**Kick-off: inspection and filming drone**

Roof surveyors, mast crews and small film teams ask us for a camera drone built for them. We will make a multirotor drone with a gimbal-stabilised camera, each one to a single customer's order, about 50 a year. It should sell for 12,000 euros and cost us 5,000 to build. Tooling may cost 2,000 in all.

We are a small drone workshop. We have no moulding presses, and one fitter builds each craft with hand tools.

**Flight**
- Hover 20 minutes on one 22.2 V pack, which customers' chargers suit, drawing 850 W at most.
- Weigh 7 kg at most, ready to fly.
- Lift at least twice its own weight, for gusts.
- Land under control if any one rotor stops.
- Hold position and heading by satellite and compass, also at full throttle.
- Work on dry days up to 35 °C.

**Size and handling**
- Stay within a 1.3 m square with propellers turning; roof pads are that small.
- Pack into 750 x 350 x 300 mm with propellers and antennas off. One person readies it with one hex key.
- Change the pack without tools. A loose pack must not be able to power the craft.
- Survive a 3 g landing. The camera must clear flat ground in every pose.

**Camera**
- Carry our standard HD module: body 33 x 33 x 60 mm, lens 27 mm across and 12 mm long, M2 threads on a 28 mm square at both ends.
- Carry a 20 g lens filter as well.
- Look 40° up, and 120° down so that it still sees straight below when the craft leans back 30°.
- Turn 130° to either side, and keep the horizon level through a 35° bank.

**Interface**
- Antennas screw on SMA sockets, since customers change them for their radio bands.

# The design

## What the brief loads onto the craft

I aim for 5.8 kg, which weighs 57 N. A 3 g landing is then 171 N. Two front feet take about three quarters of it, 63 N each. The pack and camera sit forward, so the centre of mass lies about 50 mm ahead of the rotors' middle. In hover a front pod lifts 17 N and a rear pod 12 N.

Twenty minutes at 850 W is 283 Wh. A 16 Ah pack holds 16 x 22.2 = 355 Wh, and four fifths of that is enough. A second pack would add 1.96 kg and bring the craft to 7.8 kg, over the limit.

## How many rotors fit on a roof pad

| Layout | Size at the limit | Verdict |
|---|---|---|
| Four single rotors | fits easily | one stopped rotor brings it down |
| Six in a ring, 406 mm propellers | 1,218 mm | loses yaw control with one rotor out |
| Eight in a ring | fits only with propellers of 380 mm or less, tip to tip | needs less power, but has eight folding joints, and rotors 22.5° either side of the nose, in the picture |
| Eight in four pairs, 406 mm propellers | 1,124 x 948 mm | chosen |

The pairs waste some power, because each lower propeller works in the upper one's wash. In return there are only four arms, and the front rotors stand 53° off the nose. The lower propellers have the opposite hand, so a pair's torques cancel.

Hover power rises as propellers shrink. With 330 mm propellers the 850 W would become 850 x 406/330 = 1,050 W.

Each pod gives 46 N at its peak, or 184 N in all.

| Rotor case | Torque | Motor gives |
|---|---|---|
| Hover, front rotor, 8.5 of 23 N | 0.6 x 8.5/23 = 0.22 N m | 0.4 rated |
| Front pod on one rotor, 17 of 23 N | 0.6 x 17/23 = 0.44 N m | 0.6 peak |

The second case is above the continuous rating, so the pilot must land at once.

## Arms that fold with their wiring in

Open, the pods alone span far more than the 350 mm case. Arms that come off would need a power and signal connector at every joint in the field. Folding arms keep their leads plugged in.

The tubes are carbon, 18 mm outside and 14 inside. At the rear clamp 46 N x 411 mm on a section modulus of 363 mm³ gives 52 MPa.

Each tube is gripped by a slit aluminium block, which turns on a 7 mm steel pivot between two plates 24 mm apart. A sprung plunger rises 1.8 mm into a seat in the lower plate, open and folded. A captive screw runs in a curved slot in the upper plate and clamps out the play. Its slot's ends stop the arm. Front arms swing 104° and rear arms 31°.

## Plates and covers within the cost

The plates are phenolic laminate. It is cheap, routes without tooling and does not screen the antennas. At full thrust a pivot presses on it with an estimated 630 N, or 630/(5 x 1.9) = 66 MPa. It is several times less stiff than carbon-fibre sheet, and that is the largest risk in the frame.

Moulds for the covers would exceed the whole tooling budget, so they are printed.

| Pieces | Material | Process and what it asks |
|---|---|---|
| Frame, lower, deck and motor plates, tray, skid | phenolic laminate | routed; flat, with rounded inside corners |
| Arm tubes | carbon fibre | bought cut and drilled |
| Arm blocks, tip clamps | aluminium 6061-T6 | milled and slit |
| Gimbal arms, camera cradle | aluminium 6061-T6 | milled, anodised |
| Standoffs, propeller retainers | aluminium 6061-T6 | turned |
| Fold pivots | stainless steel 303 | turned |
| Lock plungers; legs | aluminium 7075-T6 | turned; sawn and tapped |
| Battery box | aluminium 5052-H32 | laser cut and folded; 1 mm inside bends |
| Covers, pod shells, cradles, pack rails, latch housing, antenna and gimbal mounts, camera shells | PA12 | powder printed; heat-set inserts or nuts take most screws |
| Latch and lock springs | stainless steel 304 | coiled |
| Pack latch | acetal | milled |
| Dome | polycarbonate | formed over one milled tool; needs draft |
| Pack guides and buffer | foam | laser cut |
| Circuit boards | FR4 | etched and soldered |

## Holding the pack and guarding its plug

On top, the 65 mm high pack would hide part of the sky from the satellite receiver. It goes underneath, in a folded box open at the tail. It slides forward on two nylon rails until it squeezes a foam buffer.

A sprung bolt then rises 6 mm behind it. A pin in the bolt's side bars the power plug until the bolt is up. Once in, the plug keeps the bolt up. To change the pack, the user pulls the plug, swings the lower antenna aft and presses the bolt.

## A camera that looks up and down

Under the belly the frame would hide everything above the horizon. On the nose the camera can look up. Geared servos have backlash that shows in the picture, so three equal direct-drive motors turn the axes. Their need with the 20 g filter, before rebalancing:

| Axis | Needed | Rated |
|---|---|---|
| Tilt, filter 44 mm ahead | 0.0086 N m | 0.035 |
| Roll, filter at most 47 mm off the axis | 0.0093 N m | 0.035 |
| Pan, filter 69 mm off the axis, craft leaning 30° | 0.0068 N m | 0.035 |

The camera slides 2 mm ahead and 6 mm aft in its cradle to balance the filter. Bearings sit inside the motors. The gimbal hangs on four silicone dampers, with two safety pins.

The legs are 6 mm rods that reach 105 mm below their sockets. They slope by 0.07, and the craft stands about 2° nose up, which adds 0.04. So 63 N from the ground bends them with 35 MPa (63 x 0.11 x 105 / 21).

## Current, leads and the compass

Peak current is 8 x 24 = 192 A. The pack's connector carries 110 A continuously and 300 A at its peak. Each tube holds two power pairs and two signal leads to a pair of 40 A controllers.

The compass sits above the power board. The main leads are therefore twisted and enter the board 9 mm apart on its middle line, so that their fields largely cancel. Gimbal leads pass through the hollow motor shafts and along a groove in each arm. A fan draws canopy air through the video transmitter's fins.

Motors, propellers, controllers, radios, antennas and camera are bought.

## Building and servicing it

1. Fit standoffs, pivots and power board to the lower plate, then the battery box, main leads and latch.
2. Build the arms, drop them on their pivots and plug them in.
3. Add the bumper, close with the frame plate, and fit plungers and clamp screws.
4. Hang the gimbal.
5. Plug in the avionics through the open canopy, then add covers and deck.
6. Fit antennas and propellers, then the pack.

The power board's small plugs are reached through a window in the frame plate.

## Check against the brief

| Target | Verdict |
|---|---|
| 20 minutes, 850 W | to be tested; the power estimate sits on the limit, and if the craft draws more it needs larger propellers, for which the square has room |
| 7 kg | met by estimate, 5.8 kg |
| Twice its weight | met by estimate, 46/17 = 2.7 in level flight, where the front pods reach their limit first |
| One rotor stopped | to be tested; 23 N available for 17 N |
| Position and heading | to be tested; at full throttle the leads may still add a quarter of the Earth's field, so the flight controller corrects the compass by the pack's current |
| Dry, 35 °C | to be tested; the video transmitter is the hottest unit |
| 1.3 m square | met, 1,124 x 948 mm |
| Packed size | met, about 670 x 310 x 250 mm |
| One person, one hex key | met: the arms' clamp screws take a 2.5 mm key. Button-head screws would need a second key of 2 mm for the propellers, so these are held by M3 x 12 socket-head cap screws, which take the 2.5 mm key too; to fold, the video antenna comes off and the rear arms go first |
| Pack change without tools | met: plug, antenna and bolt are all worked by hand |
| No power from a loose pack | missed in one case: a half-inserted pack is barred, but with the box empty the bolt is up too, so a pack held outside can be plugged in and bring the rotors to life beside someone's hands. Before release, a second, sprung bar must block the plug until a pack in the box pushes it aside. Its guide, stroke and spring have still to be worked out, with 9 mm of height between the pack and the plug |
| 3 g landing | legs 35 MPa, where 7075-T6 yields at about 500; whole craft to be tested |
| Camera clear of ground | met, over 10 mm at the worst pose |
| Camera module, 20 g filter | met: the case holds the 33 x 33 x 60 mm body by its M2 threads, and the filter asks at most 0.0093 of the motors' 0.035 N m |
| Camera angles | met: 45° up, 135° down, 150° aside, 40° roll; how much of the propellers, bumper and legs shows in the picture is to be tested |
| SMA antennas | met: three sockets with the 1/4-36 thread |
| 22.2 V pack | met: six cells x 3.7 V |
| 5,000 euros to build, 2,000 tooling | not costed; printed covers, laminate plates and bought motors serve it, but the parts list, the fitter's hours and the dome's tool must be priced before release |
| One fitter, hand tools | not shown; dowels and clinch nuts are pressed in, so a first build must prove that a bench vice will do; if not, the box's supplier must fit the nuts, and the dowels, which go in after the tubes, must be glued into looser holes |

The model does not yet have the second, sprung bar at the power plug.

Other trade-offs: no fuse lies between pack and rotors, since a blown one would drop the craft. Plate stiffness needs a shake test. If it fails, the frame and lower plates can be cut from carbon-fibre sheet to the same outlines. Carbon screens antennas, so the radios' range must then be tested too.

design.py (build123d, millimetres) builds the pieces and their assembly, and ends with product, the parts list, where each made piece names the folder of its shop programs. Its other words: bodies: what moves as one, the first standing still; joins: how the copies of a body hold; joints: a tree, each at 0 in the pose drawn; stops: copies that meet at the end of a range; springs: their two ends; cables: drawn only; order: each copy with the way it comes from, and how far; show: about six seconds of the product at work; yearly: how many are made in a year; spec: the ratings, loads, sizes and flows of such a product; drives: what moves each axis; tools: tool points with their payload; balances: it walks, flies, swims or balances. Part 1 of 4:

FILE: design.py
"""Coaxial eight-rotor camera drone with folding arms and a three-axis nose gimbal.

+x runs to the tail, -y to the craft's left. Heights count from the plane of the arm tubes, x from the middle of the rotor pattern.
"""
import math
from collections import defaultdict, namedtuple

from build123d import *


# ---- Rotor pattern and arms
FLIGHT_Z = 179  # arm plane above the soles of the feet
PROP_R = 203
ROTOR_X, FRONT_Y, REAR_Y = 271, 359, 291
FRONT_SWEEP, REAR_SWEEP = 69.5, 31.4  # from the nose, from the tail
FRONT_REACH, REAR_REACH = 310, 450  # fold pivot to rotor axis, along the tube
FRONT_FOLD, REAR_FOLD = 104, 31
TUBE_D = 18
TUBE_WALL = 2  # roll-wrapped carbon: 46 N of thrust stress a rear tube to 52 MPa and bend it by 5
TUBE_START, TUBE_END = 5, -21.5  # from the pivot, from the rotor axis
PIN_D, PIN_L, PIN_SINK = 3, 8, 1.5  # ISO 2338 dowels that clock the tubes
PROP_ANGLE = {"front left upper": 3, "front left lower": 1, "front right upper": 1, "front right lower": -1, "rear left upper": 4, "rear left lower": 3, "rear right upper": 3, "rear right lower": 1}

# ---- Screw holes and fits
LEAD_IN, PRESS = 0.3, 0.02  # chamfer at a seat's mouth, interference of a pressed seat
M3_CLEAR, M3_TAP, M25_CLEAR, M2_CLEAR = 3.2, 2.5, 2.8, 2.3
M3_FREE, PLAY, WASHER_T = 3.4, 0.3, 0.5  # screw hole and play a side in printed pieces; ISO 7089 washer
INSERT_D, INSERT_L, INSERT_HOLE = 4, 4, 6.5  # M3 heat-set insert
SUNK_HEAD = 6.72  # ISO 10642 M3
GROMMET_HOLE, GROMMET_LIP = 12, 1.5

# ---- Laminate plates
PLATE = 2
BAY, CANOPY = 24, 30  # between lower and frame plate, between frame plate and deck
BAY_Z = BAY / 2
FRAME_Z = BAY_Z + PLATE
DECK_Z = FRAME_Z + CANOPY
TOP_Z = DECK_Z + PLATE
CORNER_R = 2
FRAME_EDGE = [(-274, 20), (-264, 28), (-267, 33.5), (-247, 53.5), (-239, 53.5), (-168, 124), (-150, 123), (-131, 120), (-117, 115), (-108, 101), (-100, 80), (-83, 72), (-67, 70), (-58, 55.8)]
FRAME_TAIL = [(98.5, 44), (102, 32), (99, 24)]
LOWER_TAIL = [(-58, 40.5), (-140, 40.5), (-140, 24), (-161, 7)]  # opening for the battery box and the main leads
DECK_EDGE = [(-226.5, 24.5), (-189, 58.5), (-72, 58.5), (112, 44.7), (116.5, 31), (103, 22)]
BAY_POSTS = [(-267, 0), (-199, 85.5), (-199, -85.5)]
FRONT_POSTS = [(-219, 0), (-185, 51), (-185, -51)]
REAR_POSTS = [(-60, 45.5), (-60, -45.5), (93, 37), (93, -37)]
POST_D, POST_THREAD = 5, 7
FRAME_WAYS, WAY_R = [(-185, 0, 44, 84), (-75, 0, 16, 50), (-4, 0, 14, 50)], 5  # a window over the plugs and fuses, two for air: x, y, length, width
GRILLE, GRILLE_R, GRILLE_SLOT, GRILLE_STARTS, GRILLE_SWEEP = (57, -24), 10, 1.8, (-20, 75, 170), 65
BUTTON_AT, BUTTON_HOLE = (64, -34), 4
PILOT_RIM, PILOT_WAY = 6, 20

# ---- Fold blocks
BLOCK_H = BAY - 0.1
BLOCK_BACK, BLOCK_FRONT, BLOCK_IN, BLOCK_OUT = -5.5, 38.5, 17, -16.5
PIVOT_OFFSET, LOCK_R = 12, 30.5
PIVOT_D, SPIGOT, PIVOT_PLAY, PIVOT_THREAD = 7, (5, 1.9), 0.04, 8.5  # the pivot's spigots bear in both plates: 630 N press on the laminate with 66 MPa
PINCH_X, PINCH_Y, PINCH_SINK, SLIT = (12, 31), -12.5, 4, 1
BLOCK_WAY, BLOCK_PIN_X, BLOCK_CORNER = 15, 18, 5
# Above each block a captive screw clamps it to the frame plate; a washer in a well under the plate keeps the screw in its steel insert
LOCK_INSERT, LOCK_TAP, LOCK_THREAD, LOCK_WELL = (5, 0.8, 5), 4.2, 8, (6.5, 1.5)  # the insert's thread, pitch and length
CAPTIVE_L, CAPTIVE_NECK, CAPTIVE_WASHER, CONICAL_T, SLACKEN = 10, (2.3, 5), (6, 0.8), 0.6, 360
OVERRUN = round(math.degrees((M3_CLEAR - CAPTIVE_NECK[0]) / 2 / LOCK_R), 1)  # each stop lies so far past the plunger's seat
BUSH_BORE, BUSH_L, BUSH_FLANGE, RUBBER_GRIP = 13, 8, (17.5, 0.8), 0.3
STEM_D, STEM_L, STEM_THREAD, STEM_HEAD = 4, 16, 6, (7, 3)  # the shoulder screw that it slides on
PLUNGER_D, PLUNGER_RIM, PLUNGER_NOSE, PLUNGER_PULL, PLUNGER_PLAY = 8.5, (11, 2.5), (7, 1.8), 2.3, 0.1
PLUNGER_FLOOR, PLUNGER_BORE, SEAT_FLOAT = 4.2, 6.2, 0.3  # the spring's seat; the seats in the plate are so much longer to and from the pivot
STEM_FREE = STEM_L + BLOCK_H / 2 - LOCK_WELL[1] - FRAME_Z  # below the plate
PLUNGER_L = STEM_FREE - PLUNGER_PULL
LOCK_SPRING = {"wire": 0.5, "outer": 5.8, "active_coils": 5, "free_length": 13.5, "fitted_length": round(STEM_FREE - PLUNGER_FLOOR, 2)}  # 4 N seated, 5.5 N pulled

# ---- Pods
POD_H, POD_WALL, POD_RIM, MOTOR_PLATE = 36, 2.4, 1.1, 2.5
POD_IN = POD_H / 2 - MOTOR_PLATE
POD_EDGE = [(-43, 10), (-30, 32), (0, 30), (30, 32), (42, 7)]
COLLAR_D, COLLAR_X, COLLAR_SLIT = 23, -46, 1.6
EAR_X, EAR_Z, EAR_D, EAR_W, NUT_AF, NUT_SINK = -46.5, 13.5, 8, 12, 5.5, 1.5
POD_VENTS, POD_VENT, POD_CORNER = (-3, 3.5, 10), (18, 2.4), 1.5
CLAMP_X, CLAMP_W, CLAMP_EDGE, CLAMP_BOLT = (-35.5, -20), 32.6, 1, (-24, 13)
CLAMP_PINCH_X, CLAMP_PINCH_SINK, CLAMP_PIN_X, CLAMP_RIB = -31.5, 7.5, -29, (-27, 2, 12)  # a rib's end, thickness and height
POD_POSTS = [(28, 15), (28, -15)]
ESC, ESC_X, ESC_SCREWS, SHELF, SHELF_W, SHELF_L = (34, 20, 6), 11, (2, 22), 4, 6, 58
MOTOR_PLUG, MOTOR_PLUG_AT, MOTOR_PLUG_PITCH, PLUG_NOSE = (7, 13.6, 5.2), (6, 17, 8.7), 3.5, 5  # MR30 on each speed controller
SUPPLY_PLUG, SUPPLY_PLUG_Y, SUPPLY_PLUG_PITCH, ESC_PORT_Y = (7, 10.2, 5.2), 2.5, 5, -6.3  # its XT30 and its signal socket; both plugs pass the tube

# ---- Rotor motors, bought whole and balanced; heights from the motor plate
BELL_D, BELL_Z, BELL_RIM_Z, BELL_TOP, HUB_D, SPOKES, SPOKE_W = 47, 3.5, 18.2, 21.5, 19, 6, 3.5
WINDOW_R, BELL_BEVEL = (10.5, 21), 1
CEILING_Z, MAGNET_D, MAGNET_Z, MAGNET_STOP, POLES = 17, 45.2, (5, 16), 0.6, 24
STATOR_D, STATOR_BORE, STATOR_Z, TEETH, AIR_GAP, END_TURN = 40, 15, (5.5, 15.5), 18, 0.4, 1.1
BASE_D, BASE_T, BASE_SHOULDER_D, BASE_PILOT, MOTOR_PCD, MOTOR_CLOCK = 32, 4, 18, (13, 2), 25, 15
PHASE_LEAD, PHASE_AT, SLEEVE = 3, (14, -8), (5, 12)  # 16 AWG silicone leads
PHASE_WINDOW = (13, 6.5, 14.5)  # their plug passes here: x, length, width
SHAFT_D, SHAFT_COLLAR = 5, (7, 1.2)
PROP_BORE, PROP_PITCH, PROP_HUB, PROP_HUB_D, RETAINER_T = 6, 12, 5, 20, 2  # hub with two M3 at 12 mm
PROP_Z = BELL_TOP + PROP_HUB / 2
PILOT_TOP = BELL_TOP + PROP_HUB + RETAINER_T - 0.5
# radius, leading edge, chord, blade angle, thickness
BLADE = [(7, 6, 12, 0, 4.4), (16, 6, 13, 5, 4), (28, 6, 22, 17, 3.6), (45, 6, 35, 22, 3.4), (68, 6, 38, 18, 3.1), (100, 5.5, 35, 12.5, 2.7), (140, 5, 27, 9, 2.1), (175, 4.5, 17, 7, 1.5), (196, 4, 9, 6.5, 1.1), (PROP_R, 3, 4.5, 6, 0.8)]

# ---- Covers
WALL, GROOVE, GROOVE_DEEP = 2.4, 1.2, 0.6
SEAM_X, CANOPY_Y = -72, 58
NOSE_FOOT, NOSE_TOP, CHEEK_FOOT, FLANK_FOOT = (-256, 13.5), (-226, 24), (-211, 56), (-198, 58)
TAIL_FOOT = [(SEAM_X, CANOPY_Y), (100, 45.1), (104, 32), (100, 22)]
TAIL_TOP = [(SEAM_X, CANOPY_Y), (112, 44.2), (116, 31.1), (100, 22)]
TAIL_X = TAIL_FOOT[-1][0]
BUMPER_TOP = [(-274.3, 20.3), (-264.8, 28), (-267.6, 33.5), (-247.2, 54), (-239.5, 54), (-189.5, 103.4)]
BUMPER_FOOT = [(-282, 22.5), (-272, 31.5), (-275.5, 38), (-254, 58), (-245, 57.5), (-191, 104.5)]
LUG_D, LUG_H, LUG_WEB = 9, 8, (16, 6)
SHOULDER_X, LOCK_NOTCH, CLOVER_NOTCH = -190, (14, 5.5), (6, 4.5)
NOSE_VENTS = [(6.5, 12, 32, 2), (13.5, 17, 35, 2.2), (21, 23, 38, 2.6), (29, 29, 42, 3.4)]  # up the facet, along it, length, width
CHEEK_VENTS, CHEEK_VENT_X, CHEEK_VENT_W, CHEEK_VENT_LEAN = [(7, 9), (0, 17), (-7, 10)], 12.5, 2.6, 3  # height and length of each
NOSE_PANEL = [(-13, 8), (-11, -6), (11, -6), (13, 8)]  # a groove on the bumper's nose
# Slanted grooves: a row is first x, count, pitch; single ones run between two points of their wall
FRONT_ROW, FRONT_FEET, FRONT_LEAN, FRONT_SINGLES = (-183, 11, 7), (18, 1.9, 5), 0.9, [((-104, 5), (-93, 17)), ((-89, 3), (-89, 27))]
REAR_ROW, REAR_LEAN, REAR_SINGLES, GROOVE_MARGIN = (-66, 15, 11), 11, [((103, 15), (99, 26))], 3
WING_ROW, WING_LEAN, WING_H, WING_SINGLES = (8, 5, 11), 13, 8, [((66, -8), (66, 2)), ((60, -8), (66, -8)), ((6, 8), (11, 8))]

# ---- Dome
DOME_X, DOME_R, DOME_RIM, DOME_H, DOME_T, DOME_FLANGE, DOME_TIP = -139, 30, 14, 20, 1, 33, -192
DOME_DRAFT, DOME_NOSE = 0.7, [(0, 30, 12), (10, 27, 9), (13, 21, 4.5)]  # height, length and width of its sections
SURROUND_H, SURROUND_FOOT, SURROUND_TOP, SURROUND_MOUTH = 15, (36.5, -208), (34.5, -202), (30.8, -190.5)  # radius, tip
BEAK_H, BEAK_X, ARROW, ARROW_H = 6, -176, [(-210, 0.8), (-142, 47.5), (-134, 30)], 4
FIN_SIDE = [(-114, 0), (-58, 0), (-58, 4.5), (-93, 21), (-96.5, 21), (-106, 15), (-114, 15)]
FIN_FOOT, FIN_TOP, FIN_H = [(-114, 23.5), (-58, 15)], [(-114, 22), (-58, 14)], 22
SPINE, SPINE_BEVEL, FIN_HOLE, FIN_HOLE_AT = [(-92, 13.5, 8), (-55, 16.5, 9)], 4, 3, (-81, 7.5)  # x, height and half width of its sections
SURROUND_SCREWS = [(-198, 0), (-92, 13), (-92, -13)]
GPS_SCREWS, GPS_WAY = [(DOME_X, 19), (DOME_X, -19)], (DOME_X + 19, 0)

# ---- Battery box, legs and skid; the craft rests on two feet and the skid's two tips, 2 degrees nose up
BOX_X, BOX_W, BOX_Z, BOX_T, BOX_BEND = (-138, 58), 80, -66, 1, 1
BOX_LIP, BOX_STEP, BOX_SCREW_Y = 13, (-69, 1), 32.5  # ahead of the step the walls are low, beside the fold blocks
STOP_X, STOP_W, STOP_H, STOP_RELIEF = -137.5, 50, 28, 2  # where the tab that stops the pack leaves the floor
PAD_X, PAD_Y, PAD_W, PAD_T, PAD_SINK, PAD_LEAD_IN = (-128, 57), 23, 20, 3, 1, (8, 1.5)  # the pack slides on two rails, over their sunk screws
# Soft foam holds the pack down and against its latch, and takes 2 more or less in its height and in its length
FOAM, BUFFER, BUFFER_Z, BUFFER_SQUEEZE = 10, (28, 20), -49, 3
GUIDE, GUIDE_X, GUIDE_LEAD_IN = (38, 10.5), (-55, -8), (10, 5)  # squeezed by a quarter, in a gap of 8
BATTERY, BATTERY_X, BATTERY_Z = (190, 76, 65), STOP_X - BOX_BEND + FOAM - BUFFER_SQUEEZE, BOX_Z + BOX_T + PAD_T
PULL_TAB, CLINCH = (12, 30, 3), (6.3, 1.5, 4.2, 0.9)  # the self-clinching nuts in the box's lips: body and shank
# The pack's own leads plug into a QS8-S socket under the box's tail, and two 8 AWG leads run from there to the power board
QS8_AT, QS8_SHROUD, QS8_CAP, QS8_NOSE, QS8_GRIP, QS8_PITCH = (57, 32, -80), (20, 30, 15), (10, 33, 18), (18, 27, 12), 24, 14  # its mouth; lengths, widths and heights
MAIN_LEAD, MAIN_WAY, MAIN_THROAT, MAIN_Y, MAIN_Z, MAIN_BOSS = 6.3, 7, 5, (35, 44), -82, 6.5  # a keyhole under the front cradle holds each, outboard of the camera's sweep
# They rise ahead of the box and end under the compass, so they are twisted and taped together: so many degrees between the cradles, and on the way up
RISER_X, MAIN_TWISTS, TWIST_PITCH = -144, (360, 270), MAIN_LEAD + 0.1
FRONT_CRADLE_X, REAR_CRADLE_X, CRADLE_L, CRADLE_IN = -102, 17, 19, 40.5
CRADLE_FLANK, CRADLE_GROOVE, CRADLE_GROOVE_Z, CRADLE_TOPS = [(46.5, -80), (48, -78), (49, -62), (47, -48)], 2.4, (-80, -36), (-34, -33)
HANGER_X, HANGER_T, HANGER_H, HANGER_KNEE_Z, KEY_SLANT = (-150, -113), 11, 8, -40, 22
KEEL_W, KEEL_H, TENON, WEDGE_W, WEDGE_L = 30, 10, (10, 20, 6), 36, 33
LIP_SCREWS = [(x, side * BOX_SCREW_Y) for x in (-60, -12, 34) for side in (1, -1)]
FLOOR_SCREWS = [(x, side * PAD_Y) for x in (FRONT_CRADLE_X, REAR_CRADLE_X) for side in (1, -1)]  # a key reaches them between the lips
HOUSING_SCREWS = [(44, side * PAD_Y) for side in (1, -1)]
HANGER_SCREWS = [(x, y) for x in (-145, -122) for y in (46.5, -46.5)]
# A sprung bolt rises behind the pack once it is home. Until then its pin bars the plug's way, and the plug, once in, keeps it up
LATCH, LATCH_BITE, LATCH_TRAVEL, LATCH_LAND, LATCH_RAMP = (26, 18), 6, 6.5, 2, 20
LATCH_FOOT, LATCH_WALL, LATCH_PIN, LATCH_PIN_HOLE, LATCH_PIN_SEAT, THUMB_WAY = (3, 18), 3.5, (5, -69), 2.9, 8, 4  # its pin: how far behind its face, how high
LATCH_SPRING = {"wire": 0.6, "outer": 7, "active_coils": 9, "free_length": 28, "fitted_length": 19}  # 4 N shut, 7.5 N pressed
LATCH_X, LATCH_FLOOR_Z = BATTERY_X + BATTERY[0], BOX_Z - LATCH_FOOT[1] - LATCH_TRAVEL - 1
LATCH_SPRING_AT = (LATCH_X + (LATCH[0] - LATCH_FOOT[0]) / 2, 0)
LEG_ROOT, LEG_WAY, LEG_D, LEG_L, FOOT_D, FOOT_L, SOLE = (-118, -58, -74), (-0.07, 0, -1), 6, 105, 10, 16, 4  # the left one, from its socket's mouth
LEG_BOSS, LEG_SEAT, LEG_FLOOR, LEG_WEB = 14, 22, 3, [(15, -1), (15, 18), (10, 18)]
SKID_T, SKID_SLOPE, SKID_ROOT = 4, 21, (REAR_CRADLE_X, 0, -85.5)
SKID_EDGE = [(-24, 15), (-11, 20), (0, 29), (60, 45), (140, 65), (203, 80), (213, 72), (135, 40), (55, 17), (40, 0)]
SKID_SCREWS = [(-18, 8), (-18, -8), (3, 10), (3, -10)]

# ---- Antennas on SMA sockets, with a 1/4-36 thread
SMA_D, SMA_PITCH, SMA_HOLE, SMA_L, SMA_PANEL, SMA_SEAT, SMA_AF, SMA_BOSS = 6.35, 0.706, 6.7, 11, 3, 6, 8, 13
SMA_HEX, SMA_BACK, SMA_BODY, SMA_FERRULE = 2, 13, (7, 10), (3.4, 12, 6.5)  # behind the shoulder: a straight socket; an angled one, and its ferrule's size, reach and depth
KNUCKLE_Z, KNUCKLE_TONGUE, WHIP_SWING = 20.5, (6, 3), 90  # the lower whip swings aft on its knuckle, over the pack's way
UPPER_WHIP, LOWER_WHIP, WHIP_BASE_D, WHIP_NECK = (108, 0, 46), (110, 10, 31), 8, (103.5, 113.5, 12)  # the sockets' shoulders; the neck's ends and width
WHIP_MOUNT, WHIP_SCREWS, WHIP_WAY = [(100, -13.5), (107, -13.5), (109, -6), (113.5, -3), (117.5, 6), (117.5, 14), (113, 18.5), (100, 18.5)], [(-2, 21), (-9, 33)], 5
CLOVER_ROOT, CLOVER_WAY, CLOVER_PLUG, CLOVER_L = (55, -47.4, 25), (0.07, -0.95, -0.3), 17, 60
CLOVER_R, CLOVER_LOBES, CLOVER_SPAN, CLOVER_SKEW = 39, 4, 104, -32  # the lobes clear the rear left tube all the way off the thread
CLOVER_TURNS = 8 * 360  # until it is off its thread

# ---- Gimbal
PAN_X, GIMBAL_Z, ROLL_X, TILT_X, TILT_Y = -216.5, -101, -168, -239, -26.5  # axes, and the motors' back faces; each axis passes through the centre of all that it turns
DAMPER_GAP, DAMPER_HOLE, DAMPER_LIP, DAMPER_SPREAD = 6, 6, 1.2, 31
SAFETY_D, SAFETY_L, SAFETY_HEAD = 2.5, 17, (8, 1)  # pins that catch the gimbal if a damper tears
MOUNT_RISE, MOUNT_GAP, MOUNT_SWAY = 6, 1, 2.5  # the pan motor sits in a well of the mount, which lifts the pan arm clear of the camera's corners; room in and round the well
PAN_Z = -FRAME_Z - DAMPER_GAP - PLATE + MOUNT_RISE
DRUM_D, DRUM_L, DRUM_PCD = 34, 13, 19  # 2804 gimbal motor: four M2.5 on a 19 circle at each face
DRUM_SHAFT, DRUM_TAIL, DRUM_PILOT = (8, 6.5), 8, (13, 2)  # its hollow shaft and spigot
# The encoder's ring magnet has six poles, whose fields cancel before they reach the compass; a diametral ring may not take its place
MAGNET, MAGNET_POLES, MAGNET_PLAY = (11, 5), 6, 0.05
# A link is a disc on one motor, a bent bar, and the cup behind the next motor: that motor's seat, how far out and down; the bar's gap to
# the seat, its thickness there, its width, its inside and outside bend and its blend into the disc; the cup's diameter and length
Link = namedtuple("Link", "turned_by carries reach drop gap thick wide inside outside web cup_d cup_l")
ARM_T, ARM_EDGE, EDGE_TIP, BLEND, CUP_BLEND, RUN_OUT = 7, 2, 0.5, 2.5, 3.5, (18.5, 19)  # the rounded edges end so far from the axes of disc and cup
PAN_LINK = Link("pan", "roll", ROLL_X - PAN_X, PAN_Z - DRUM_L - GIMBAL_Z, 0, 10, 17, 28, 22, 7, 36, 19.5)
ROLL_LINK = Link("roll", "tilt", -TILT_Y, ROLL_X - DRUM_L - TILT_X, 7, ARM_T, 18, 15, 22, 8, 34, 27.5)
LEAD_GROOVE, LEAD_FLOOR, LEAD_POCKET, LEAD_START, LEAD_END, CORD_D = 3, 1, (6, 4.5, 13), 12, 12, 3.5  # open in one flank, and closed by a cord
# A steel pin beside each motor stops the next link: its angle and the travel. The controller turns back 2 degrees short of the stops
END_STOPS = {"pan": (180, (-152, 152)), "roll": (130, (-42, 42)), "tilt": (0, (-137, 47))}
STOP_PIN_R, STOP_PIN_L, STOP_PIN_SEAT, STOP_EAR, STOP_LUG, STOP_BOSS_L = 19.5, 22, 6, 7, 4, 11
PAN_PIN_R = (PAN_LINK.wide + PIN_D) / 2 / math.sin(math.radians(END_STOPS["pan"][1][1]))  # there the bar itself meets the pin
PAN_PIN_L = 12  # it ends within the pan arm's thickness, above the camera's sweep
MOUNT_D, MOUNT_ARM_W, SHAFT_WAY, PHASE_WAY = 40, 12, 7, (-12.6, 3, 8)  # the motor plug's way: x, length, width
HEAD_SINK_D, ROTOR_GRIP, BOARD_POST_D, BOARD_POST_HOLE, M2_TAP, RIB_BLEND = 5.2, 4, 5, 1.7, 1.6, 2.2
CUP_BORE, CUP_FLOOR, CAP_T, CAP_EDGE, CAP_DISH, LID_D, LID_T = 30, 2.5, 1.5, 1.3, 18, 26, 1
SNAP_GROOVE, SNAP_DEEP, FINGER_T, FINGER_SPAN, FINGER_PLAY, PRY_NOTCH = (7.4, 9.7), 0.75, 1, 24, 0.15, (6, 1)
# The magnet reaches through the joint board, so that the angle sensor lies beside it in its middle plane, in 65 mT radial and 52 mT tangential
JOINT_BOARD_D, JOINT_BOARD_T, JOINT_BOARD_HOLE, JOINT_BOARD_SCREW, ENCODER_R, ENCODER_DIE = 29, 1.6, 12, 11.5, 8.3, 0.5
JOINT_BOARD_Z = DRUM_TAIL - MAGNET[1] / 2 + ENCODER_DIE
JOINT_BOARD_FLAT, JOINT_BOARD_NOTCH = 12.5, (-11.5, 6)  # the lead and the motor's wires pass here
FLAT_SOCKET, FLAT_PITCH = (4.5, 1.6), 1.2  # Molex Pico-EZmate, whose plugs are pressed in from above
# Each socket's ways, its radius and angle on the board, and the heading of its wires
JOINT_SOCKETS = {"Gimbal socket": (5, (9.4, -12), 0), "Joint socket": (3, (9.4, 135), -45), "Phase socket": (4, (10.1, -134), 136)}
SENSOR_BOARD, SENSOR_SOCKET_Y = (14, 20, 1), -6.5
CAMERA, CAMERA_X, CAMERA_Y, CAMERA_Z, CAMERA_WALL = (64, 44, 52), -235.5, 17.5, -99.5, 2  # here it balances about tilt and roll
BAND_W, BAND_TOP, BAND_STEP, BAND_FOOT, BAND_REACH, BAND_DISC, BAND_EDGE = 21, 3.5, (11, 1.5), 8, (22, 30), 4, 1  # the top's step and both reaches count from the camera's side
BAND_PLAY, BAND_CORNER, BAND_BUSH = 0.5, 3.5, (5, 9)  # the bore and length of the bush that lines the leads' way
HOOD, HOOD_L, HOOD_WALL, HOOD_COLLAR, LENS_D, LENS_L = 36, 15.5, 1.5, (38, 5), 27, 12
MODULE, MODULE_PITCH, MODULE_THREAD = 32, 28, 6  # board camera with M2 on a 28 square
CASE_SCREWS, CASE_BOSS, CASE_EDGE, BAND_GRIP, HEAD_ROOM = (CAMERA_Y - 10, CAMERA_Y), (8, 7.5), 0.8, 4, 7
BALANCE_AHEAD, BALANCE_AFT = 2, 6  # how far the camera slides; a 20 g filter takes 5.5 of it
BALANCE_SLOT, CASE_SCREW_X = BALANCE_AHEAD + BALANCE_AFT, TILT_X + (BALANCE_AHEAD - BALANCE_AFT) / 2

# ---- Electronics
POWER_T, SPACER, SPACER_HOLE = 2, 9, 4.4
POWER_Z = SPACER - BAY_Z
POWER_EDGE = [(-244, 34), (-222, 57), (-196, 57), (-196, 36), (-138, 36)]
POWER_SCREWS = [(x, s * y) for x, y in ((-238, 28), (-219, 50), (-149, 29)) for s in (1, -1)]
SOCKET_X, SOCKET_Y = -204, (46, 27)  # the arm sockets' shoulders; front arms, rear arms
ARM_SOCKETS = [(SOCKET_X, side * y) for y in SOCKET_Y for side in (-1, 1)]
# The main leads are soldered in close together on the middle line, so that plus and minus spread alike through the planes, and their fields cancel at the compass
PIN_HOLE, INLET_HOLE, INLET_X, INLET_PITCH = 2.7, 5, -156, 9
INLETS = [(INLET_X, 0), (INLET_X + INLET_PITCH, 0)]  # plus, minus
XT60, XT60_NOSE, XT60_BACK, XT60_PLUG_L = (15.5, 8.2), (13.8, 6.6, 7.7), 9.5, 16  # XT60PW-F, from its shoulder
ARM_PINS, ARM_LUGS, LUG_SLOT = [(-7.65, -3.6), (-7.65, 3.6)], [(-1.65, -6.75), (-1.65, 6.75)], (1.7, 0.6)  # minus, plus; its two solder lugs
LEAD_SOCKET, LEAD_PITCH, LEAD_X = (3.5, 4.5), 1.5, -179  # JST ZH; no two have as many ways, so that no plug fits another's socket
LEAD_SOCKETS = {"Lead socket": (6, 0), "Video socket": (4, 10.5), "Control socket": (3, -10.5)}  # ways, y
GIMBAL_SOCKET_X, GIMBAL_WAY_X, GIMBAL_WAY = -188, PAN_X + 15, 10  # the gimbal's leads come up through the board
PILOT_X, PILOT_HOLES, PILOT_DAMPERS = -125, 30.5, (29, 18)
PILOT_Z = FRAME_Z + DAMPER_GAP + PLATE
PILOT, PILOT_PORTS = (44, 40, 14), (-14.5, -8, 0, 8, 14.5)  # sockets in its nose and in its tail
SIGNAL_PLUG, SIGNAL_PITCH = (3, 4.2), 1.25  # JST GH: how far it goes in and stands out, its height
# Cased units in the canopy: size, place, and y of the sockets in the nose
UNITS = {"Control receiver": ((36, 22, 10), (23, 18), [0]), "Telemetry radio": ((36, 20, 9), (-34, 20), [0]), "Gimbal controller": ((36, 20, 9), (-34, -20), [4, -4])}
UNIT_SCREW = 12
# The video transmitter stands on a fan, which draws the canopy's air through its fins and blows it out through the frame plate, behind the pack
VIDEO, VIDEO_AT, VIDEO_PORTS, VIDEO_FINS, VIDEO_BOSS, VIDEO_THREAD = (46, 30, 9), (70, 8), (0, -9), (9, 1, 6), 6, 9  # sockets for supply and fan; fins: count, thickness, height
FAN, FAN_BORE, FAN_HUB, FAN_BLADES, FAN_PITCH = (30, 7), 28, 15, 7, 24
FAN_SLOTS, FAN_SLOT = [(0, 27), (5, 25), (-5, 25), (10, 17), (-10, 17)], 3  # y and length of each
VIDEO_Z = FRAME_Z + FAN[1] + VIDEO_FINS[2]


# ================================================================ helpers
def both_sides(half):
    """The whole outline from its half at +y."""
    return [(x, -y) for x, y in half if y] + half[::-1] if half[0][1] else [half[0]] + [(x, -y) for x, y in half[1:] if y] + half[:0:-1]


def inset(points, by):
    """An anticlockwise outline, moved inward with sharp corners."""
    out = []
    for before, here, after in zip(points[-1:] + points, points, points[1:] + points[:1]):
        a, b = (Vector(here) - Vector(before)).normalized(), (Vector(after) - Vector(here)).normalized()
        shift = Vector(-a.Y - b.Y, a.X + b.X) * (by / (1 + a.dot(b)))
        out.append((here[0] + shift.X, here[1] + shift.Y))
    return out


def polar(r, angle):
    return r * math.cos(math.radians(angle)), r * math.sin(math.radians(angle))


def square(pitch, x=0, y=0):
    return [(x + a * pitch / 2, y + b * pitch / 2) for a in (1, -1) for b in (1, -1)]


def tapered(foot, top, z0, z1):
    """A solid with straight flanks between two outlines."""
    with BuildPart() as part:
        for points, z in ((foot, z0), (top, z1)):
            with BuildSketch(Plane.XY.offset(z)):
                Polygon(*points, align=None)
        loft(ruled=True)
    return part.part


def turned(*profile):
    """A solid of revolution about z from (radius, height) corners."""
    with BuildPart() as part:
        with BuildSketch(Plane.XZ):
            Polygon(*profile, align=None)
        revolve(axis=Axis.Z)
    return part.part


def rod(d, z0, z1, places=((0, 0),), on=Plane.XY):
    """Cylinders between two heights over a plane: bosses when added, holes when subtracted."""
    return [Solid.make_cylinder(d / 2, z1 - z0, Plane(on.from_local_coords((x, y, z0)), on.x_dir, on.z_dir)) for x, y in places]


def slab(x, y, z):
    """A box between two values on each axis."""
    return Solid.make_box(*(abs(b - a) for a, b in (x, y, z)), Plane(origin=(min(x), min(y), min(z))))


def hexagon(across, z0, z1):
    with BuildPart() as part:
        with BuildSketch(Plane.XY.offset(z0)):
            RegularPolygon(across / 2, 6, major_radius=False)
        extrude(amount=z1 - z0)
    return part.part


def cut(shapes):
    add(shapes, mode=Mode.SUBTRACT)


# name, rotor axis, heading, pivot-to-rotor length, side of the tube that the pivot is on, fold angle
ARMS = [
    ("front left", (-ROTOR_X, -FRONT_Y), 180 + FRONT_SWEEP, FRONT_REACH, 1, FRONT_FOLD),
    ("front right", (-ROTOR_X, FRONT_Y), 180 - FRONT_SWEEP, FRONT_REACH, -1, FRONT_FOLD),
    ("rear left", (ROTOR_X, -REAR_Y), -REAR_SWEEP, REAR_REACH, 1, REAR_FOLD),
    ("rear right", (ROTOR_X, REAR_Y), REAR_SWEEP, REAR_REACH, -1, REAR_FOLD),
]
PIVOTS = [tuple((Pos(*at) * Rot(0, 0, heading) * Pos(-reach, side * PIVOT_OFFSET)).position)[:2] for _, at, heading, reach, side, _ in ARMS]
MOTOR_SCREWS = [polar(MOTOR_PCD / 2, MOTOR_CLOCK + 90 * k) for k in range(4)]
DRUM_SCREWS = [polar(DRUM_PCD / 2, 45 + 90 * k) for k in range(4)]
PROP_SCREWS = [(0, PROP_PITCH / 2), (0, -PROP_PITCH / 2)]
CLAMP_BOLTS = [CLAMP_BOLT, (CLAMP_BOLT[0], -CLAMP_BOLT[1])]
EARS = [(EAR_X, EAR_Z), (EAR_X, -EAR_Z)]
BOARD_SCREWS = [(0, JOINT_BOARD_SCREW), (0, -JOINT_BOARD_SCREW)]
MOUNT_DAMPERS = [(0, DAMPER_SPREAD), (0, -DAMPER_SPREAD), (DAMPER_SPREAD, 0), (-DAMPER_SPREAD, 0)]
GIMBAL_DAMPERS = [(PAN_X + x, y) for x, y in MOUNT_DAMPERS]
TRAY_DAMPERS = [(PILOT_X + a * PILOT_DAMPERS[0], b * PILOT_DAMPERS[1]) for a in (1, -1) for b in (1, -1)]
UNIT_SCREWS = [(UNIT_SCREW, 0), (-UNIT_SCREW, 0)]
CANOPY_UNIT_SCREWS = [(x + u, y) for _, (x, y), _ in UNITS.values() for u, _ in UNIT_SCREWS]
CLOVER = Plane(CLOVER_ROOT, x_dir=Vector(CLOVER_WAY).cross(Vector(0, 0, -1)), z_dir=CLOVER_WAY)
LEGS = [Plane((LEG_ROOT[0], side * LEG_ROOT[1], LEG_ROOT[2]), x_dir=(0, 1, 0), z_dir=LEG_WAY) for side in (1, -1)]
WHIPS = Pos(*UPPER_WHIP), Pos(*LOWER_WHIP) * Rot(180, 0, 0)
WHIP_LEADS = [tuple((at * Pos(-SMA_FERRULE[1], 0, -SMA_FERRULE[2])).position) for at in WHIPS]
FAN_SCREWS = square(FAN_PITCH, *VIDEO_AT)
QS8_LEADS = [QS8_AT[1] + side * QS8_PITCH / 2 for side in (-1, 1)]
SKID = Plane(Pos(*SKID_ROOT) * Rot(0, SKID_SLOPE, 0))
# Back faces of the gimbal motors; z points to the output
PAN = Plane((PAN_X, 0, PAN_Z), x_dir=(1, 0, 0), z_dir=(0, 0, -1))
ROLL = Plane((ROLL_X, 0, GIMBAL_Z), x_dir=(0, 0, 1), z_dir=(-1, 0, 0))
TILT = Plane((TILT_X, TILT_Y, GIMBAL_Z), x_dir=(1, 0, 0), z_dir=(0, 1, 0))
BACKS = {"pan": PAN, "roll": ROLL, "tilt": TILT}
# A link is built on the output face of the motor that turns it, with its bar along x
LINK_AT = {PAN_LINK: PAN.location * Pos(0, 0, DRUM_L), ROLL_LINK: ROLL.location * Pos(0, 0, DRUM_L) * Rot(0, 0, -90)}
SENSOR_AT = Pos(TILT_X, CAMERA_Y, CAMERA_Z + (MODULE + 1) / 2)


def outline(half, radius=CORNER_R):
    with BuildSketch() as sketch:
        Polygon(*both_sides(half), align=None)
        fillet(sketch.vertices(), radius)
    return sketch.sketch


def fold_slots(width, seat=0):
    """The lock screws run in these; their ends stop the arms, or are widened to seats for the plungers."""
    with BuildSketch() as sketch:
        for pivot, (_, _, heading, _, side, fold) in zip(PIVOTS, ARMS):
            with BuildLine(mode=Mode.PRIVATE):
                way = CenterArc(pivot, LOCK_R, heading, side * fold)
            SlotArc(way, width)
            if seat:
                with Locations(*[Location(way @ end, heading + end * side * fold) for end in (0, 1)]):
                    SlotCenterToCenter(2 * SEAT_FLOAT, seat)
    return sketch.sketch


def make_frame_plate():
    with BuildPart() as part:
        with BuildSketch():
            add(outline(FRAME_EDGE + FRAME_TAIL))
            cut(fold_slots(M3_CLEAR))
            for x, y, length, width in FRAME_WAYS:
                with Locations((x, y)):
                    RectangleRounded(length, width, WAY_R, mode=Mode.SUBTRACT)
            for y, length in FAN_SLOTS:
                with Locations((VIDEO_AT[0], VIDEO_AT[1] + y)):
                    SlotOverall(length, FAN_SLOT, mode=Mode.SUBTRACT)
            with Locations(*BAY_POSTS, *FRONT_POSTS, *REAR_POSTS, *CANOPY_UNIT_SCREWS, *FAN_SCREWS, *LIP_SCREWS):
                Circle(M3_CLEAR / 2, mode=Mode.SUBTRACT)
            with Locations(*PIVOTS):
                Circle(SPIGOT[0] / 2, mode=Mode.SUBTRACT)
            with Locations(*TRAY_DAMPERS):
                Circle(DAMPER_HOLE / 2, mode=Mode.SUBTRACT)
        extrude(amount=PLATE)
    return part.part


def make_lower_plate():
    with BuildPart() as part:
        with BuildSketch():
            add(outline(FRAME_EDGE + LOWER_TAIL))
            cut(fold_slots(STEM_D + 2 * SEAT_FLOAT, PLUNGER_NOSE[0] + PLUNGER_PLAY))
            with Locations((PAN_X, 0)):
                Circle(MOUNT_D / 2 + MOUNT_SWAY, mode=Mode.SUBTRACT)  # room for the gimbal mount's well
            with Locations(*BAY_POSTS, *POWER_SCREWS, *HANGER_SCREWS):
                Circle(M3_CLEAR / 2, mode=Mode.SUBTRACT)
            with Locations(*PIVOTS):
                Circle(SPIGOT[0] / 2, mode=Mode.SUBTRACT)
            with Locations(*GIMBAL_DAMPERS):
                Circle(DAMPER_HOLE / 2, mode=Mode.SUBTRACT)
        extrude(amount=PLATE)
    return part.part


def make_deck():
    with BuildPart() as part:
        with BuildSketch():
            add(outline(DECK_EDGE))
            with Locations(*FRONT_POSTS, *REAR_POSTS, *SURROUND_SCREWS, *GPS_SCREWS):
                Circle(M3_CLEAR / 2, mode=Mode.SUBTRACT)
            with Locations(GPS_WAY):
                Circle(GROMMET_HOLE / 2, mode=Mode.SUBTRACT)
            with Locations(BUTTON_AT):
                Circle(BUTTON_HOLE / 2, mode=Mode.SUBTRACT)
            for start in GRILLE_STARTS:  # buzzer grille
                with BuildLine(mode=Mode.PRIVATE):
                    way = CenterArc(GRILLE, GRILLE_R, start, GRILLE_SWEEP)
                SlotArc(way, GRILLE_SLOT, mode=Mode.SUBTRACT)
        extrude(amount=PLATE)
    return part.part


def make_motor_plate():
    with BuildPart() as part:
        with BuildSketch():
            Polygon(*inset(both_sides(POD_EDGE), POD_RIM + PLAY), align=None)
            fillet(vertices(), CORNER_R)
            Circle(BASE_PILOT[0] / 2, mode=Mode.SUBTRACT)
            with Locations(*MOTOR_SCREWS, *CLAMP_BOLTS, *POD_POSTS):
                Circle(M3_CLEAR / 2, mode=Mode.SUBTRACT)
            with Locations((PHASE_WINDOW[0], PHASE_AT[1])):
                RectangleRounded(*PHASE_WINDOW[1:], 1.5, mode=Mode.SUBTRACT)
        extrude(amount=MOTOR_PLATE)
    return part.part


def make_controller_tray():
    with BuildPart() as part:
        with BuildSketch():
            RectangleRounded(*(2 * (half + PILOT_RIM) for half in PILOT_DAMPERS), PILOT_RIM)
            Circle(PILOT_WAY / 2, mode=Mode.SUBTRACT)
            with GridLocations(PILOT_HOLES, PILOT_HOLES, 2, 2):
                Circle(M3_CLEAR / 2, mode=Mode.SUBTRACT)
            with GridLocations(2 * PILOT_DAMPERS[0], 2 * PILOT_DAMPERS[1], 2, 2):
                Circle(DAMPER_HOLE / 2, mode=Mode.SUBTRACT)
        extrude(amount=PLATE)
    return part.part


def make_skid():
    with BuildPart() as part:
        extrude(outline(SKID_EDGE, 3), SKID_T)
        cut(rod(M3_CLEAR, 0, SKID_T, SKID_SCREWS))
    return part.part


def tube_length(reach):
    return reach - TUBE_START + TUBE_END


def tube_pins(reach):
    """Distances of the root and the tip dowel from the tube's inner end."""
    return BLOCK_PIN_X - TUBE_START, reach - TUBE_START + CLAMP_PIN_X


def tube(d, length):
    with BuildPart() as part:
        with BuildSketch(Plane.YZ):
            Circle(d / 2)
            Circle(d / 2 - TUBE_WALL, mode=Mode.SUBTRACT)
        extrude(amount=length)
    return part.part


def arm_tube(reach):
    root, tip = tube_pins(reach)
    with BuildPart() as part:
        add(tube(TUBE_D, tube_length(reach)))
        cut(rod(PIN_D + 0.1, -TUBE_D, TUBE_D, [(root, 0)], Plane.XZ))
        cut(rod(PIN_D + 0.1, 0, TUBE_D, [(tip, 0)]))
    return part.part


def make_front_tube():
    return arm_tube(FRONT_REACH)


def make_rear_tube():
    return arm_tube(REAR_REACH)


# ================================================================ battery box and legs
def make_battery_box():
    """A folded channel: its lips hang from the frame plate, and a tab on its floor stops the pack."""
    (nose, tail), (step_x, step_z), w, bend = BOX_X, BOX_STEP, BOX_W / 2, BOX_BEND + BOX_T
    with BuildPart() as stop:
        with BuildSketch(Plane.XZ):
            for grow, radius, mode in ((0, bend, Mode.ADD), (BOX_T, BOX_BEND, Mode.SUBTRACT)):
                with Locations((STOP_X - bend + grow, BOX_Z + grow)):
                    RectangleRounded(2 * STOP_H, 2 * STOP_H, radius, align=Align.MIN, mode=mode)
        extrude(amount=STOP_W / 2, both=True)
        with BuildSketch(Plane.YZ.offset(STOP_X + STOP_RELIEF)):
            with Locations((0, BOX_Z)):
                RectangleRounded(STOP_W, 2 * STOP_H, CORNER_R)
        extrude(amount=-bend - STOP_RELIEF, mode=Mode.INTERSECT)
    with BuildPart() as part:
        with BuildSketch(Plane.YZ.offset(nose)):
            with Locations((0, (BOX_Z + BAY_Z) / 2)):
                RectangleRounded(BOX_W, BAY_Z - BOX_Z, bend)
                RectangleRounded(BOX_W - 2 * BOX_T, BAY_Z - BOX_Z - 2 * BOX_T, BOX_BEND, mode=Mode.SUBTRACT)
        extrude(amount=tail - nose)
        with BuildSketch(Plane.XZ):
            Polygon((nose, BOX_Z), (tail, BOX_Z), (tail, BAY_Z), (step_x, BAY_Z), (step_x, step_z), (nose, step_z), align=None)
            fillet(vertices().group_by(Axis.Y)[1], CORNER_R)
        extrude(amount=w, both=True, mode=Mode.INTERSECT)
        cut(slab(BOX_X, (BOX_LIP - w, w - BOX_LIP), (step_z, BAY_Z)))
        fillet([edge for edge in part.edges().filter_by(Axis.Z) if edge.center().Z > BAY_Z - BOX_T], CORNER_R)
        cut(slab((nose, STOP_X + STOP_RELIEF), (-STOP_W / 2 - STOP_RELIEF, STOP_W / 2 + STOP_RELIEF), (BOX_Z, step_z)))
        add(stop.part)
        cut(rod(M3_FREE, BOX_Z, BOX_Z + BOX_T, FLOOR_SCREWS + HOUSING_SCREWS) + rod(CLINCH[2], step_z, BAY_Z, LIP_SCREWS))
    return part.part


def make_battery_pad():
    """A slide rail on the box's floor; the floor screws lie sunk in it."""
    (nose, tail), (run, drop) = PAD_X, PAD_LEAD_IN
    with BuildPart() as part:
        with BuildSketch(Plane.XZ):
            Polygon((nose, 0), (tail, 0), (tail, PAD_T - drop), (tail - run, PAD_T), (nose, PAD_T), align=None)
        extrude(amount=PAD_W / 2, both=True)
        with Locations(*[(x, 0, PAD_T) for x, _ in (FLOOR_SCREWS + HOUSING_SCREWS)[::2]]):
            CounterSinkHole(M3_FREE / 2, SUNK_HEAD / 2 + PAD_SINK, PAD_T, 90)
    return part.part


def make_pack_guide():
    """Foam under a lip of the box, which presses the pack on its rails; built on its side, from its nose and the lip."""
    (length, height), (run, rise) = GUIDE, GUIDE_LEAD_IN
    with BuildPart() as part:
        with BuildSketch():
            Polygon((0, -height), (length - run, -height), (length, rise - height), (length, 0), (0, 0), align=None)
        extrude(amount=FOAM)
    return part.part


def make_pack_buffer():
    """Foam on the box's tab, which presses the pack against its latch."""
    with BuildPart() as part:
        with BuildSketch():
            RectangleRounded(*BUFFER, CORNER_R)
        extrude(amount=FOAM)
    return part.part


def latch_side():
    """Seen from the left, from its face and the box's underside; the foot is still as high as the bolt."""
    (length, _), (reach, depth), top = LATCH, LATCH_FOOT, BATTERY_Z + LATCH_BITE - BOX_Z
    with BuildSketch() as sketch:
        Polygon((-reach, -depth), (length, -depth), (length, top - (length - LATCH_LAND) * math.tan(math.radians(LATCH_RAMP))), (LATCH_LAND, top), (-reach, top), align=None)
        chamfer(vertices().group_by(Axis.Y)[0], 2 * LEAD_IN)
    return sketch.sketch

def make_pack_latch():
    """The pack rides over its ramp on the way in; a thumb on the ramp, over the spring, lets the pack out. Its foot stops under the box's floor."""
    half, side = LATCH[1] / 2, Plane.XZ.shift_origin((LATCH_X, 0, BOX_Z))
    with BuildPart() as part:
        extrude(side * latch_side(), half, both=True)
        cut(slab((LATCH_X - LATCH_FOOT[0], LATCH_X), (-half, half), (BOX_Z, BATTERY_Z + LATCH_BITE)))
        cut(rod(LATCH_SPRING["outer"] + 2 * PLAY, LATCH_FLOOR_Z, LATCH_FLOOR_Z + LATCH_SPRING["fitted_length"], [LATCH_SPRING_AT]))
        cut(rod(LATCH_PIN_HOLE, -half, LATCH_PIN_SEAT + 0.5 - half, [(LATCH_X + LATCH_PIN[0], LATCH_PIN[1])], Plane.XZ))
    return part.part


def make_latch_housing():
    """Guides the latch, and traps the battery socket's cap against the rear cradle."""
    front, back, side = LATCH_X - LATCH_FOOT[0] - PLAY, LATCH_X + LATCH[0] + PLAY, LATCH[1] / 2 + PLAY
    (mouth, y, z), (length, width, height), (pin_x, pin_z) = QS8_AT, QS8_SHROUD, LATCH_PIN
    with BuildPart() as part:
        add(slab((front - LATCH_WALL, back + LATCH_WALL), (-side - LATCH_WALL, side + LATCH_WALL), (LATCH_FLOOR_Z - WALL, BOX_Z)))
        add(slab((mouth - length, mouth), (-PAD_Y - LUG_D / 2, y), (BOX_Z - LUG_H, BOX_Z)))
        add(slab((mouth - length, mouth), (side, y + width / 2 + PLAY + WALL), (z - height / 2 - PLAY - WALL, BOX_Z)))
        cut(plug_section(QS8_SHROUD, y, z, mouth - length, mouth, -PLAY))
        cut(slab((front, back), (-side, side), (LATCH_FLOOR_Z, BOX_Z)))
        cut(slab((LATCH_X + LATCH_LAND, back - LATCH_WALL), (-side - LATCH_WALL, side + LATCH_WALL), (BOX_Z - THUMB_WAY, BOX_Z)))
        with BuildSketch(Plane.XZ.offset(-side)):
            with Locations((LATCH_X + pin_x, pin_z)):
                SlotOverall(2 * LATCH_TRAVEL + PIN_D, PIN_D + 1.5, rotation=90)
        extrude(amount=-LATCH_WALL, mode=Mode.SUBTRACT)
        add(rod(LATCH_SPRING["outer"] - 2 * LATCH_SPRING["wire"] - 2 * PLAY, LATCH_FLOOR_Z, LATCH_FLOOR_Z + 3, [LATCH_SPRING_AT]))
        cut(rod(INSERT_D, BOX_Z - INSERT_HOLE, BOX_Z, HOUSING_SCREWS))
    return part.part


def coil(spring):
    return make_ring(spring["outer"], spring["outer"] - 2 * spring["wire"], spring["fitted_length"])


def make_latch_spring():
    return coil(LATCH_SPRING)


def make_lock_spring():
    return coil(LOCK_SPRING)


def make_leg():
    """Measured from its socket's mouth."""
    with BuildPart() as part:
        add(rod(LEG_D, -LEG_SEAT, LEG_L - SOLE))
        cut(rod(M3_TAP, -LEG_SEAT, POST_THREAD + 2 - LEG_SEAT) + rod(3, -LEG_SEAT, POST_THREAD - LEG_SEAT))
    return part.part


# ================================================================ machined pieces
def make_arm_block():
    """Slit clamp for a tube's root; it swings about its pivot and is locked to both plates. Left and right arms have it opposite ways up."""
    h, c = BLOCK_H / 2, BLOCK_CORNER
    pinches = [(x, PINCH_Y) for x in PINCH_X]
    with BuildPart() as part:
        with BuildSketch():
            with Locations(((BLOCK_BACK + BLOCK_FRONT) / 2, (BLOCK_IN + BLOCK_OUT) / 2)):
                RectangleRounded(BLOCK_FRONT - BLOCK_BACK, BLOCK_IN - BLOCK_OUT, c)
        extrude(amount=h, both=True)
        r = TUBE_D / 2 + 0.01
        seat = turned((0, BLOCK_BACK), (BLOCK_WAY / 2 + LEAD_IN, BLOCK_BACK), (BLOCK_WAY / 2, BLOCK_BACK + LEAD_IN), (BLOCK_WAY / 2, TUBE_START), (r, TUBE_START), (r, BLOCK_FRONT - 0.5), (r + 0.5, BLOCK_FRONT), (0, BLOCK_FRONT))
        cut(Rot(0, 90, 0) * seat)
        cut(slab((BLOCK_BACK, BLOCK_FRONT), (BLOCK_OUT, -BLOCK_WAY / 2 + 1), (-SLIT / 2, SLIT / 2)))
        with Locations(Location((0, PIVOT_OFFSET, h)), Location((0, PIVOT_OFFSET, -h), (180, 0, 0))):
            CounterSinkHole(PIVOT_D / 2, PIVOT_D / 2 + LEAD_IN, BLOCK_H, 90)
        with Locations(Location((LOCK_R, PIVOT_OFFSET, h)), Location((LOCK_R, PIVOT_OFFSET, -h), (180, 0, 0))):
            CounterBoreHole(LOCK_INSERT[0] / 2, LOCK_WELL[0] / 2, LOCK_WELL[1], LOCK_THREAD)
        cut(rod(LOCK_TAP, -h, h, [(LOCK_R, PIVOT_OFFSET)]))
        cut(rod(3, -h, 0, pinches))
        cut(rod(M3_CLEAR, 0, h, pinches))
        cut(rod(6, h - PINCH_SINK, h, pinches))
        cut(rod(PIN_D - PRESS, -BLOCK_IN, 0, [(BLOCK_PIN_X, 0)], Plane.XZ))
    return part.part


def make_fold_pivot():
    """Built from its lower shoulder; a screw and a washer draw each plate onto a shoulder."""
    (spigot, enter), r = SPIGOT, (PIVOT_D - PIVOT_PLAY) / 2
    with BuildPart() as part:
        add(rod(2 * r, 0, BAY) + rod(spigot - PIVOT_PLAY, -enter, BAY + enter))
        chamfer([edge for end in (0, -1) for edge in part.edges().group_by(Axis.Z)[end]], LEAD_IN)
        cut(rod(M3_TAP, -enter, BAY + enter))
        cut(rod(3, -enter, PIVOT_THREAD - enter) + rod(3, BAY + enter - PIVOT_THREAD, BAY + enter))
    return part.part


def make_lock_plunger():
    """Built from the face that bears under the lower plate; two fingers pull it by its rim."""
    (nose, enter), (rim, rim_t), bore, c = PLUNGER_NOSE, PLUNGER_RIM, (STEM_D + PLUNGER_PLAY) / 2, LEAD_IN
    return turned((bore, -enter), (nose / 2 - c, -enter), (nose / 2, c - enter), (nose / 2, 0), (PLUNGER_D / 2, 0), (PLUNGER_D / 2, PLUNGER_L - rim_t), (rim / 2, PLUNGER_L - rim_t),
                  (rim / 2, PLUNGER_L), (PLUNGER_BORE / 2, PLUNGER_L), (PLUNGER_BORE / 2, PLUNGER_FLOOR), (bore, PLUNGER_FLOOR))


def make_tip_clamp():
    """Slit clamp for a tube's tip; both motor plates are screwed to it."""
    (mouth, end), r, way, pinch = CLAMP_X, TUBE_D / 2 + 0.01, BLOCK_WAY / 2, [(CLAMP_PINCH_X, PINCH_Y)]
    with BuildPart() as part:
        with BuildSketch(Plane.YZ.offset(mouth)):
            RectangleRounded(CLAMP_W, 2 * POD_IN, CLAMP_EDGE)
        extrude(amount=end - mouth)
        cut(Rot(0, 90, 0) * turned((0, mouth), (r + 0.5, mouth), (r, mouth + 0.5), (r, TUBE_END), (way, TUBE_END), (way, end - LEAD_IN), (way + LEAD_IN, end), (0, end)))
        cut(slab(CLAMP_X, (-CLAMP_W / 2, 1 - way), (-SLIT / 2, SLIT / 2)))
        for z0, z1 in ((POD_IN - POST_THREAD, POD_IN), (-POD_IN, POST_THREAD - POD_IN)):
            cut(rod(3, z0, z1, CLAMP_BOLTS))
        cut(rod(M3_TAP, -POD_IN, POD_IN, CLAMP_BOLTS))
        cut(rod(3, -POD_IN, 0, pinch) + rod(M3_CLEAR, 0, POD_IN, pinch))
        cut(rod(6, POD_IN - CLAMP_PINCH_SINK, POD_IN, pinch))
        cut(rod(PIN_D - PRESS, 0, POD_IN, [(CLAMP_PIN_X, 0)]))
    return part.part


def standoff(length):
    with BuildPart() as part:
        Cylinder(POST_D / 2, length, align=(Align.CENTER, Align.CENTER, Align.MIN))
        chamfer(part.edges().filter_by(GeomType.CIRCLE), LEAD_IN)
        cut(rod(M3_TAP, 0, length))
        cut(rod(3, 0, POST_THREAD) + rod(3, length - POST_THREAD, length))
    return part.part


def make_bay_standoff():
    return standoff(BAY)


def make_canopy_standoff():
    return standoff(CANOPY)


def make_pod_standoff():
    return standoff(2 * POD_IN)


def make_propeller_retainer():
    with BuildPart() as part:
        Cylinder(PROP_HUB_D / 2 + 1, RETAINER_T, align=(Align.CENTER, Align.CENTER, Align.MIN))
        chamfer(part.edges().sort_by(Axis.Z)[-1], 0.5)
        cut(rod(PROP_BORE, 0, RETAINER_T) + rod(M3_CLEAR, 0, RETAINER_T, PROP_SCREWS))
    return part.part


# ================================================================ printed covers
def lugs(posts, z0, z1, reach):
    """Eyes that slip over standoffs, each on a web that runs to the wall."""
    with BuildPart() as part:
        with BuildSketch(Plane.XY.offset(z0)):
            for (x, y), heading in zip(posts, reach):
                with Locations(Location((x, y), heading)):
                    Circle(LUG_D / 2)
                    Rectangle(*LUG_WEB, align=(Align.MIN, Align.CENTER))
        extrude(amount=z1 - z0)
    return part.part


def stripes(on, lines, depth=20):
    """Bars through a wall, along lines that are drawn on a plane."""
    with BuildPart() as part:
        with BuildSketch(on):
            for a, b in lines:
                way = Vector(b) - Vector(a)
                with Locations((Vector(a) + Vector(b)) / 2):
                    Rectangle(way.length, GROOVE, math.degrees(math.atan2(way.Y, way.X)))
        extrude(amount=depth, both=True)
    return part.part


def row(first, count, pitch):
    return [first + k * pitch for k in range(count)]


def upright(a, b):
    """The upright plane through two points of a plan; x runs from the first to the second, y is the height."""
    way = (Vector(b) - Vector(a)).normalized()
    return Plane((*a, 0), x_dir=way, z_dir=(way.Y, -way.X, 0))


def facet(a, b, c):
    return Plane(a, x_dir=Vector(b) - Vector(a), z_dir=(Vector(c) - Vector(a)).cross(Vector(b) - Vector(a)))


VENT_FACET = facet((*NOSE_FOOT, FRAME_Z), (*CHEEK_FOOT, FRAME_Z), (*NOSE_TOP, DECK_Z))
SHOULDER = (SHOULDER_X, CANOPY_Y, DECK_Z)
FLANK = Plane.XZ.shift_origin((0, 0, FRAME_Z))


def front_hull(wall):
    facets = [facet((NOSE_FOOT[0], 0, FRAME_Z), (*NOSE_FOOT, FRAME_Z), (*NOSE_TOP, DECK_Z)), VENT_FACET, facet((*CHEEK_FOOT, FRAME_Z), (*FLANK_FOOT, FRAME_Z), SHOULDER)]
    with BuildPart() as part:
        add(slab((NOSE_FOOT[0] - 1, SEAM_X), (0, CANOPY_Y - wall), (FRAME_Z, DECK_Z)))
        for plane in facets:
            split(bisect_by=plane.offset(-wall), keep=Keep.BOTTOM)
        mirror(about=Plane.XZ)
    return part.part


def make_front_cover():
    (first, drop, lowest), top = FRONT_FEET, CANOPY - GROOVE_MARGIN
    feet = [(x, max(lowest, first - drop * k)) for k, x in enumerate(row(*FRONT_ROW))]
    lines = [((x, z), (x + FRONT_LEAN * (top - z), top)) for x, z in feet] + FRONT_SINGLES
    with BuildPart() as vents:
        with BuildSketch(VENT_FACET):
            for up, start, length, width in NOSE_VENTS:
                with Locations((start, -up)):
                    Rectangle(length, width, align=(Align.MIN, Align.CENTER))
        extrude(amount=WALL + 0.5, both=True)
        mirror(about=Plane.XZ)
    with BuildPart() as part:
        add(front_hull(0))
        cut(front_hull(WALL))
        add(lugs(FRONT_POSTS, DECK_Z - LUG_H, DECK_Z, (180, 90, -90)) & front_hull(1))
        cut(rod(POST_D + 2 * PLAY, FRAME_Z, DECK_Z, FRONT_POSTS))
        cut(vents.part)
        cut(stripes(FLANK, lines, CANOPY_Y + 1) - slab((NOSE_FOOT[0], 0), (GROOVE_DEEP - CANOPY_Y, CANOPY_Y - GROOVE_DEEP), (0, DECK_Z)))
        cut(slab((SEAM_X - LOCK_NOTCH[0], SEAM_X), (-CANOPY_Y, CANOPY_Y), (FRAME_Z, FRAME_Z + LOCK_NOTCH[1])))  # the rear arms' lock screws pass here
    return part.part


def rear_hull(wall):
    ahead = [(SEAM_X - 10, CANOPY_Y + 0.75)]
    hull = tapered(inset(both_sides(ahead + TAIL_FOOT[1:]), wall), inset(both_sides(ahead + TAIL_TOP[1:]), wall), FRAME_Z, DECK_Z)
    return hull & slab((SEAM_X + 0.2, 200), (-100, 100), (0, 100))
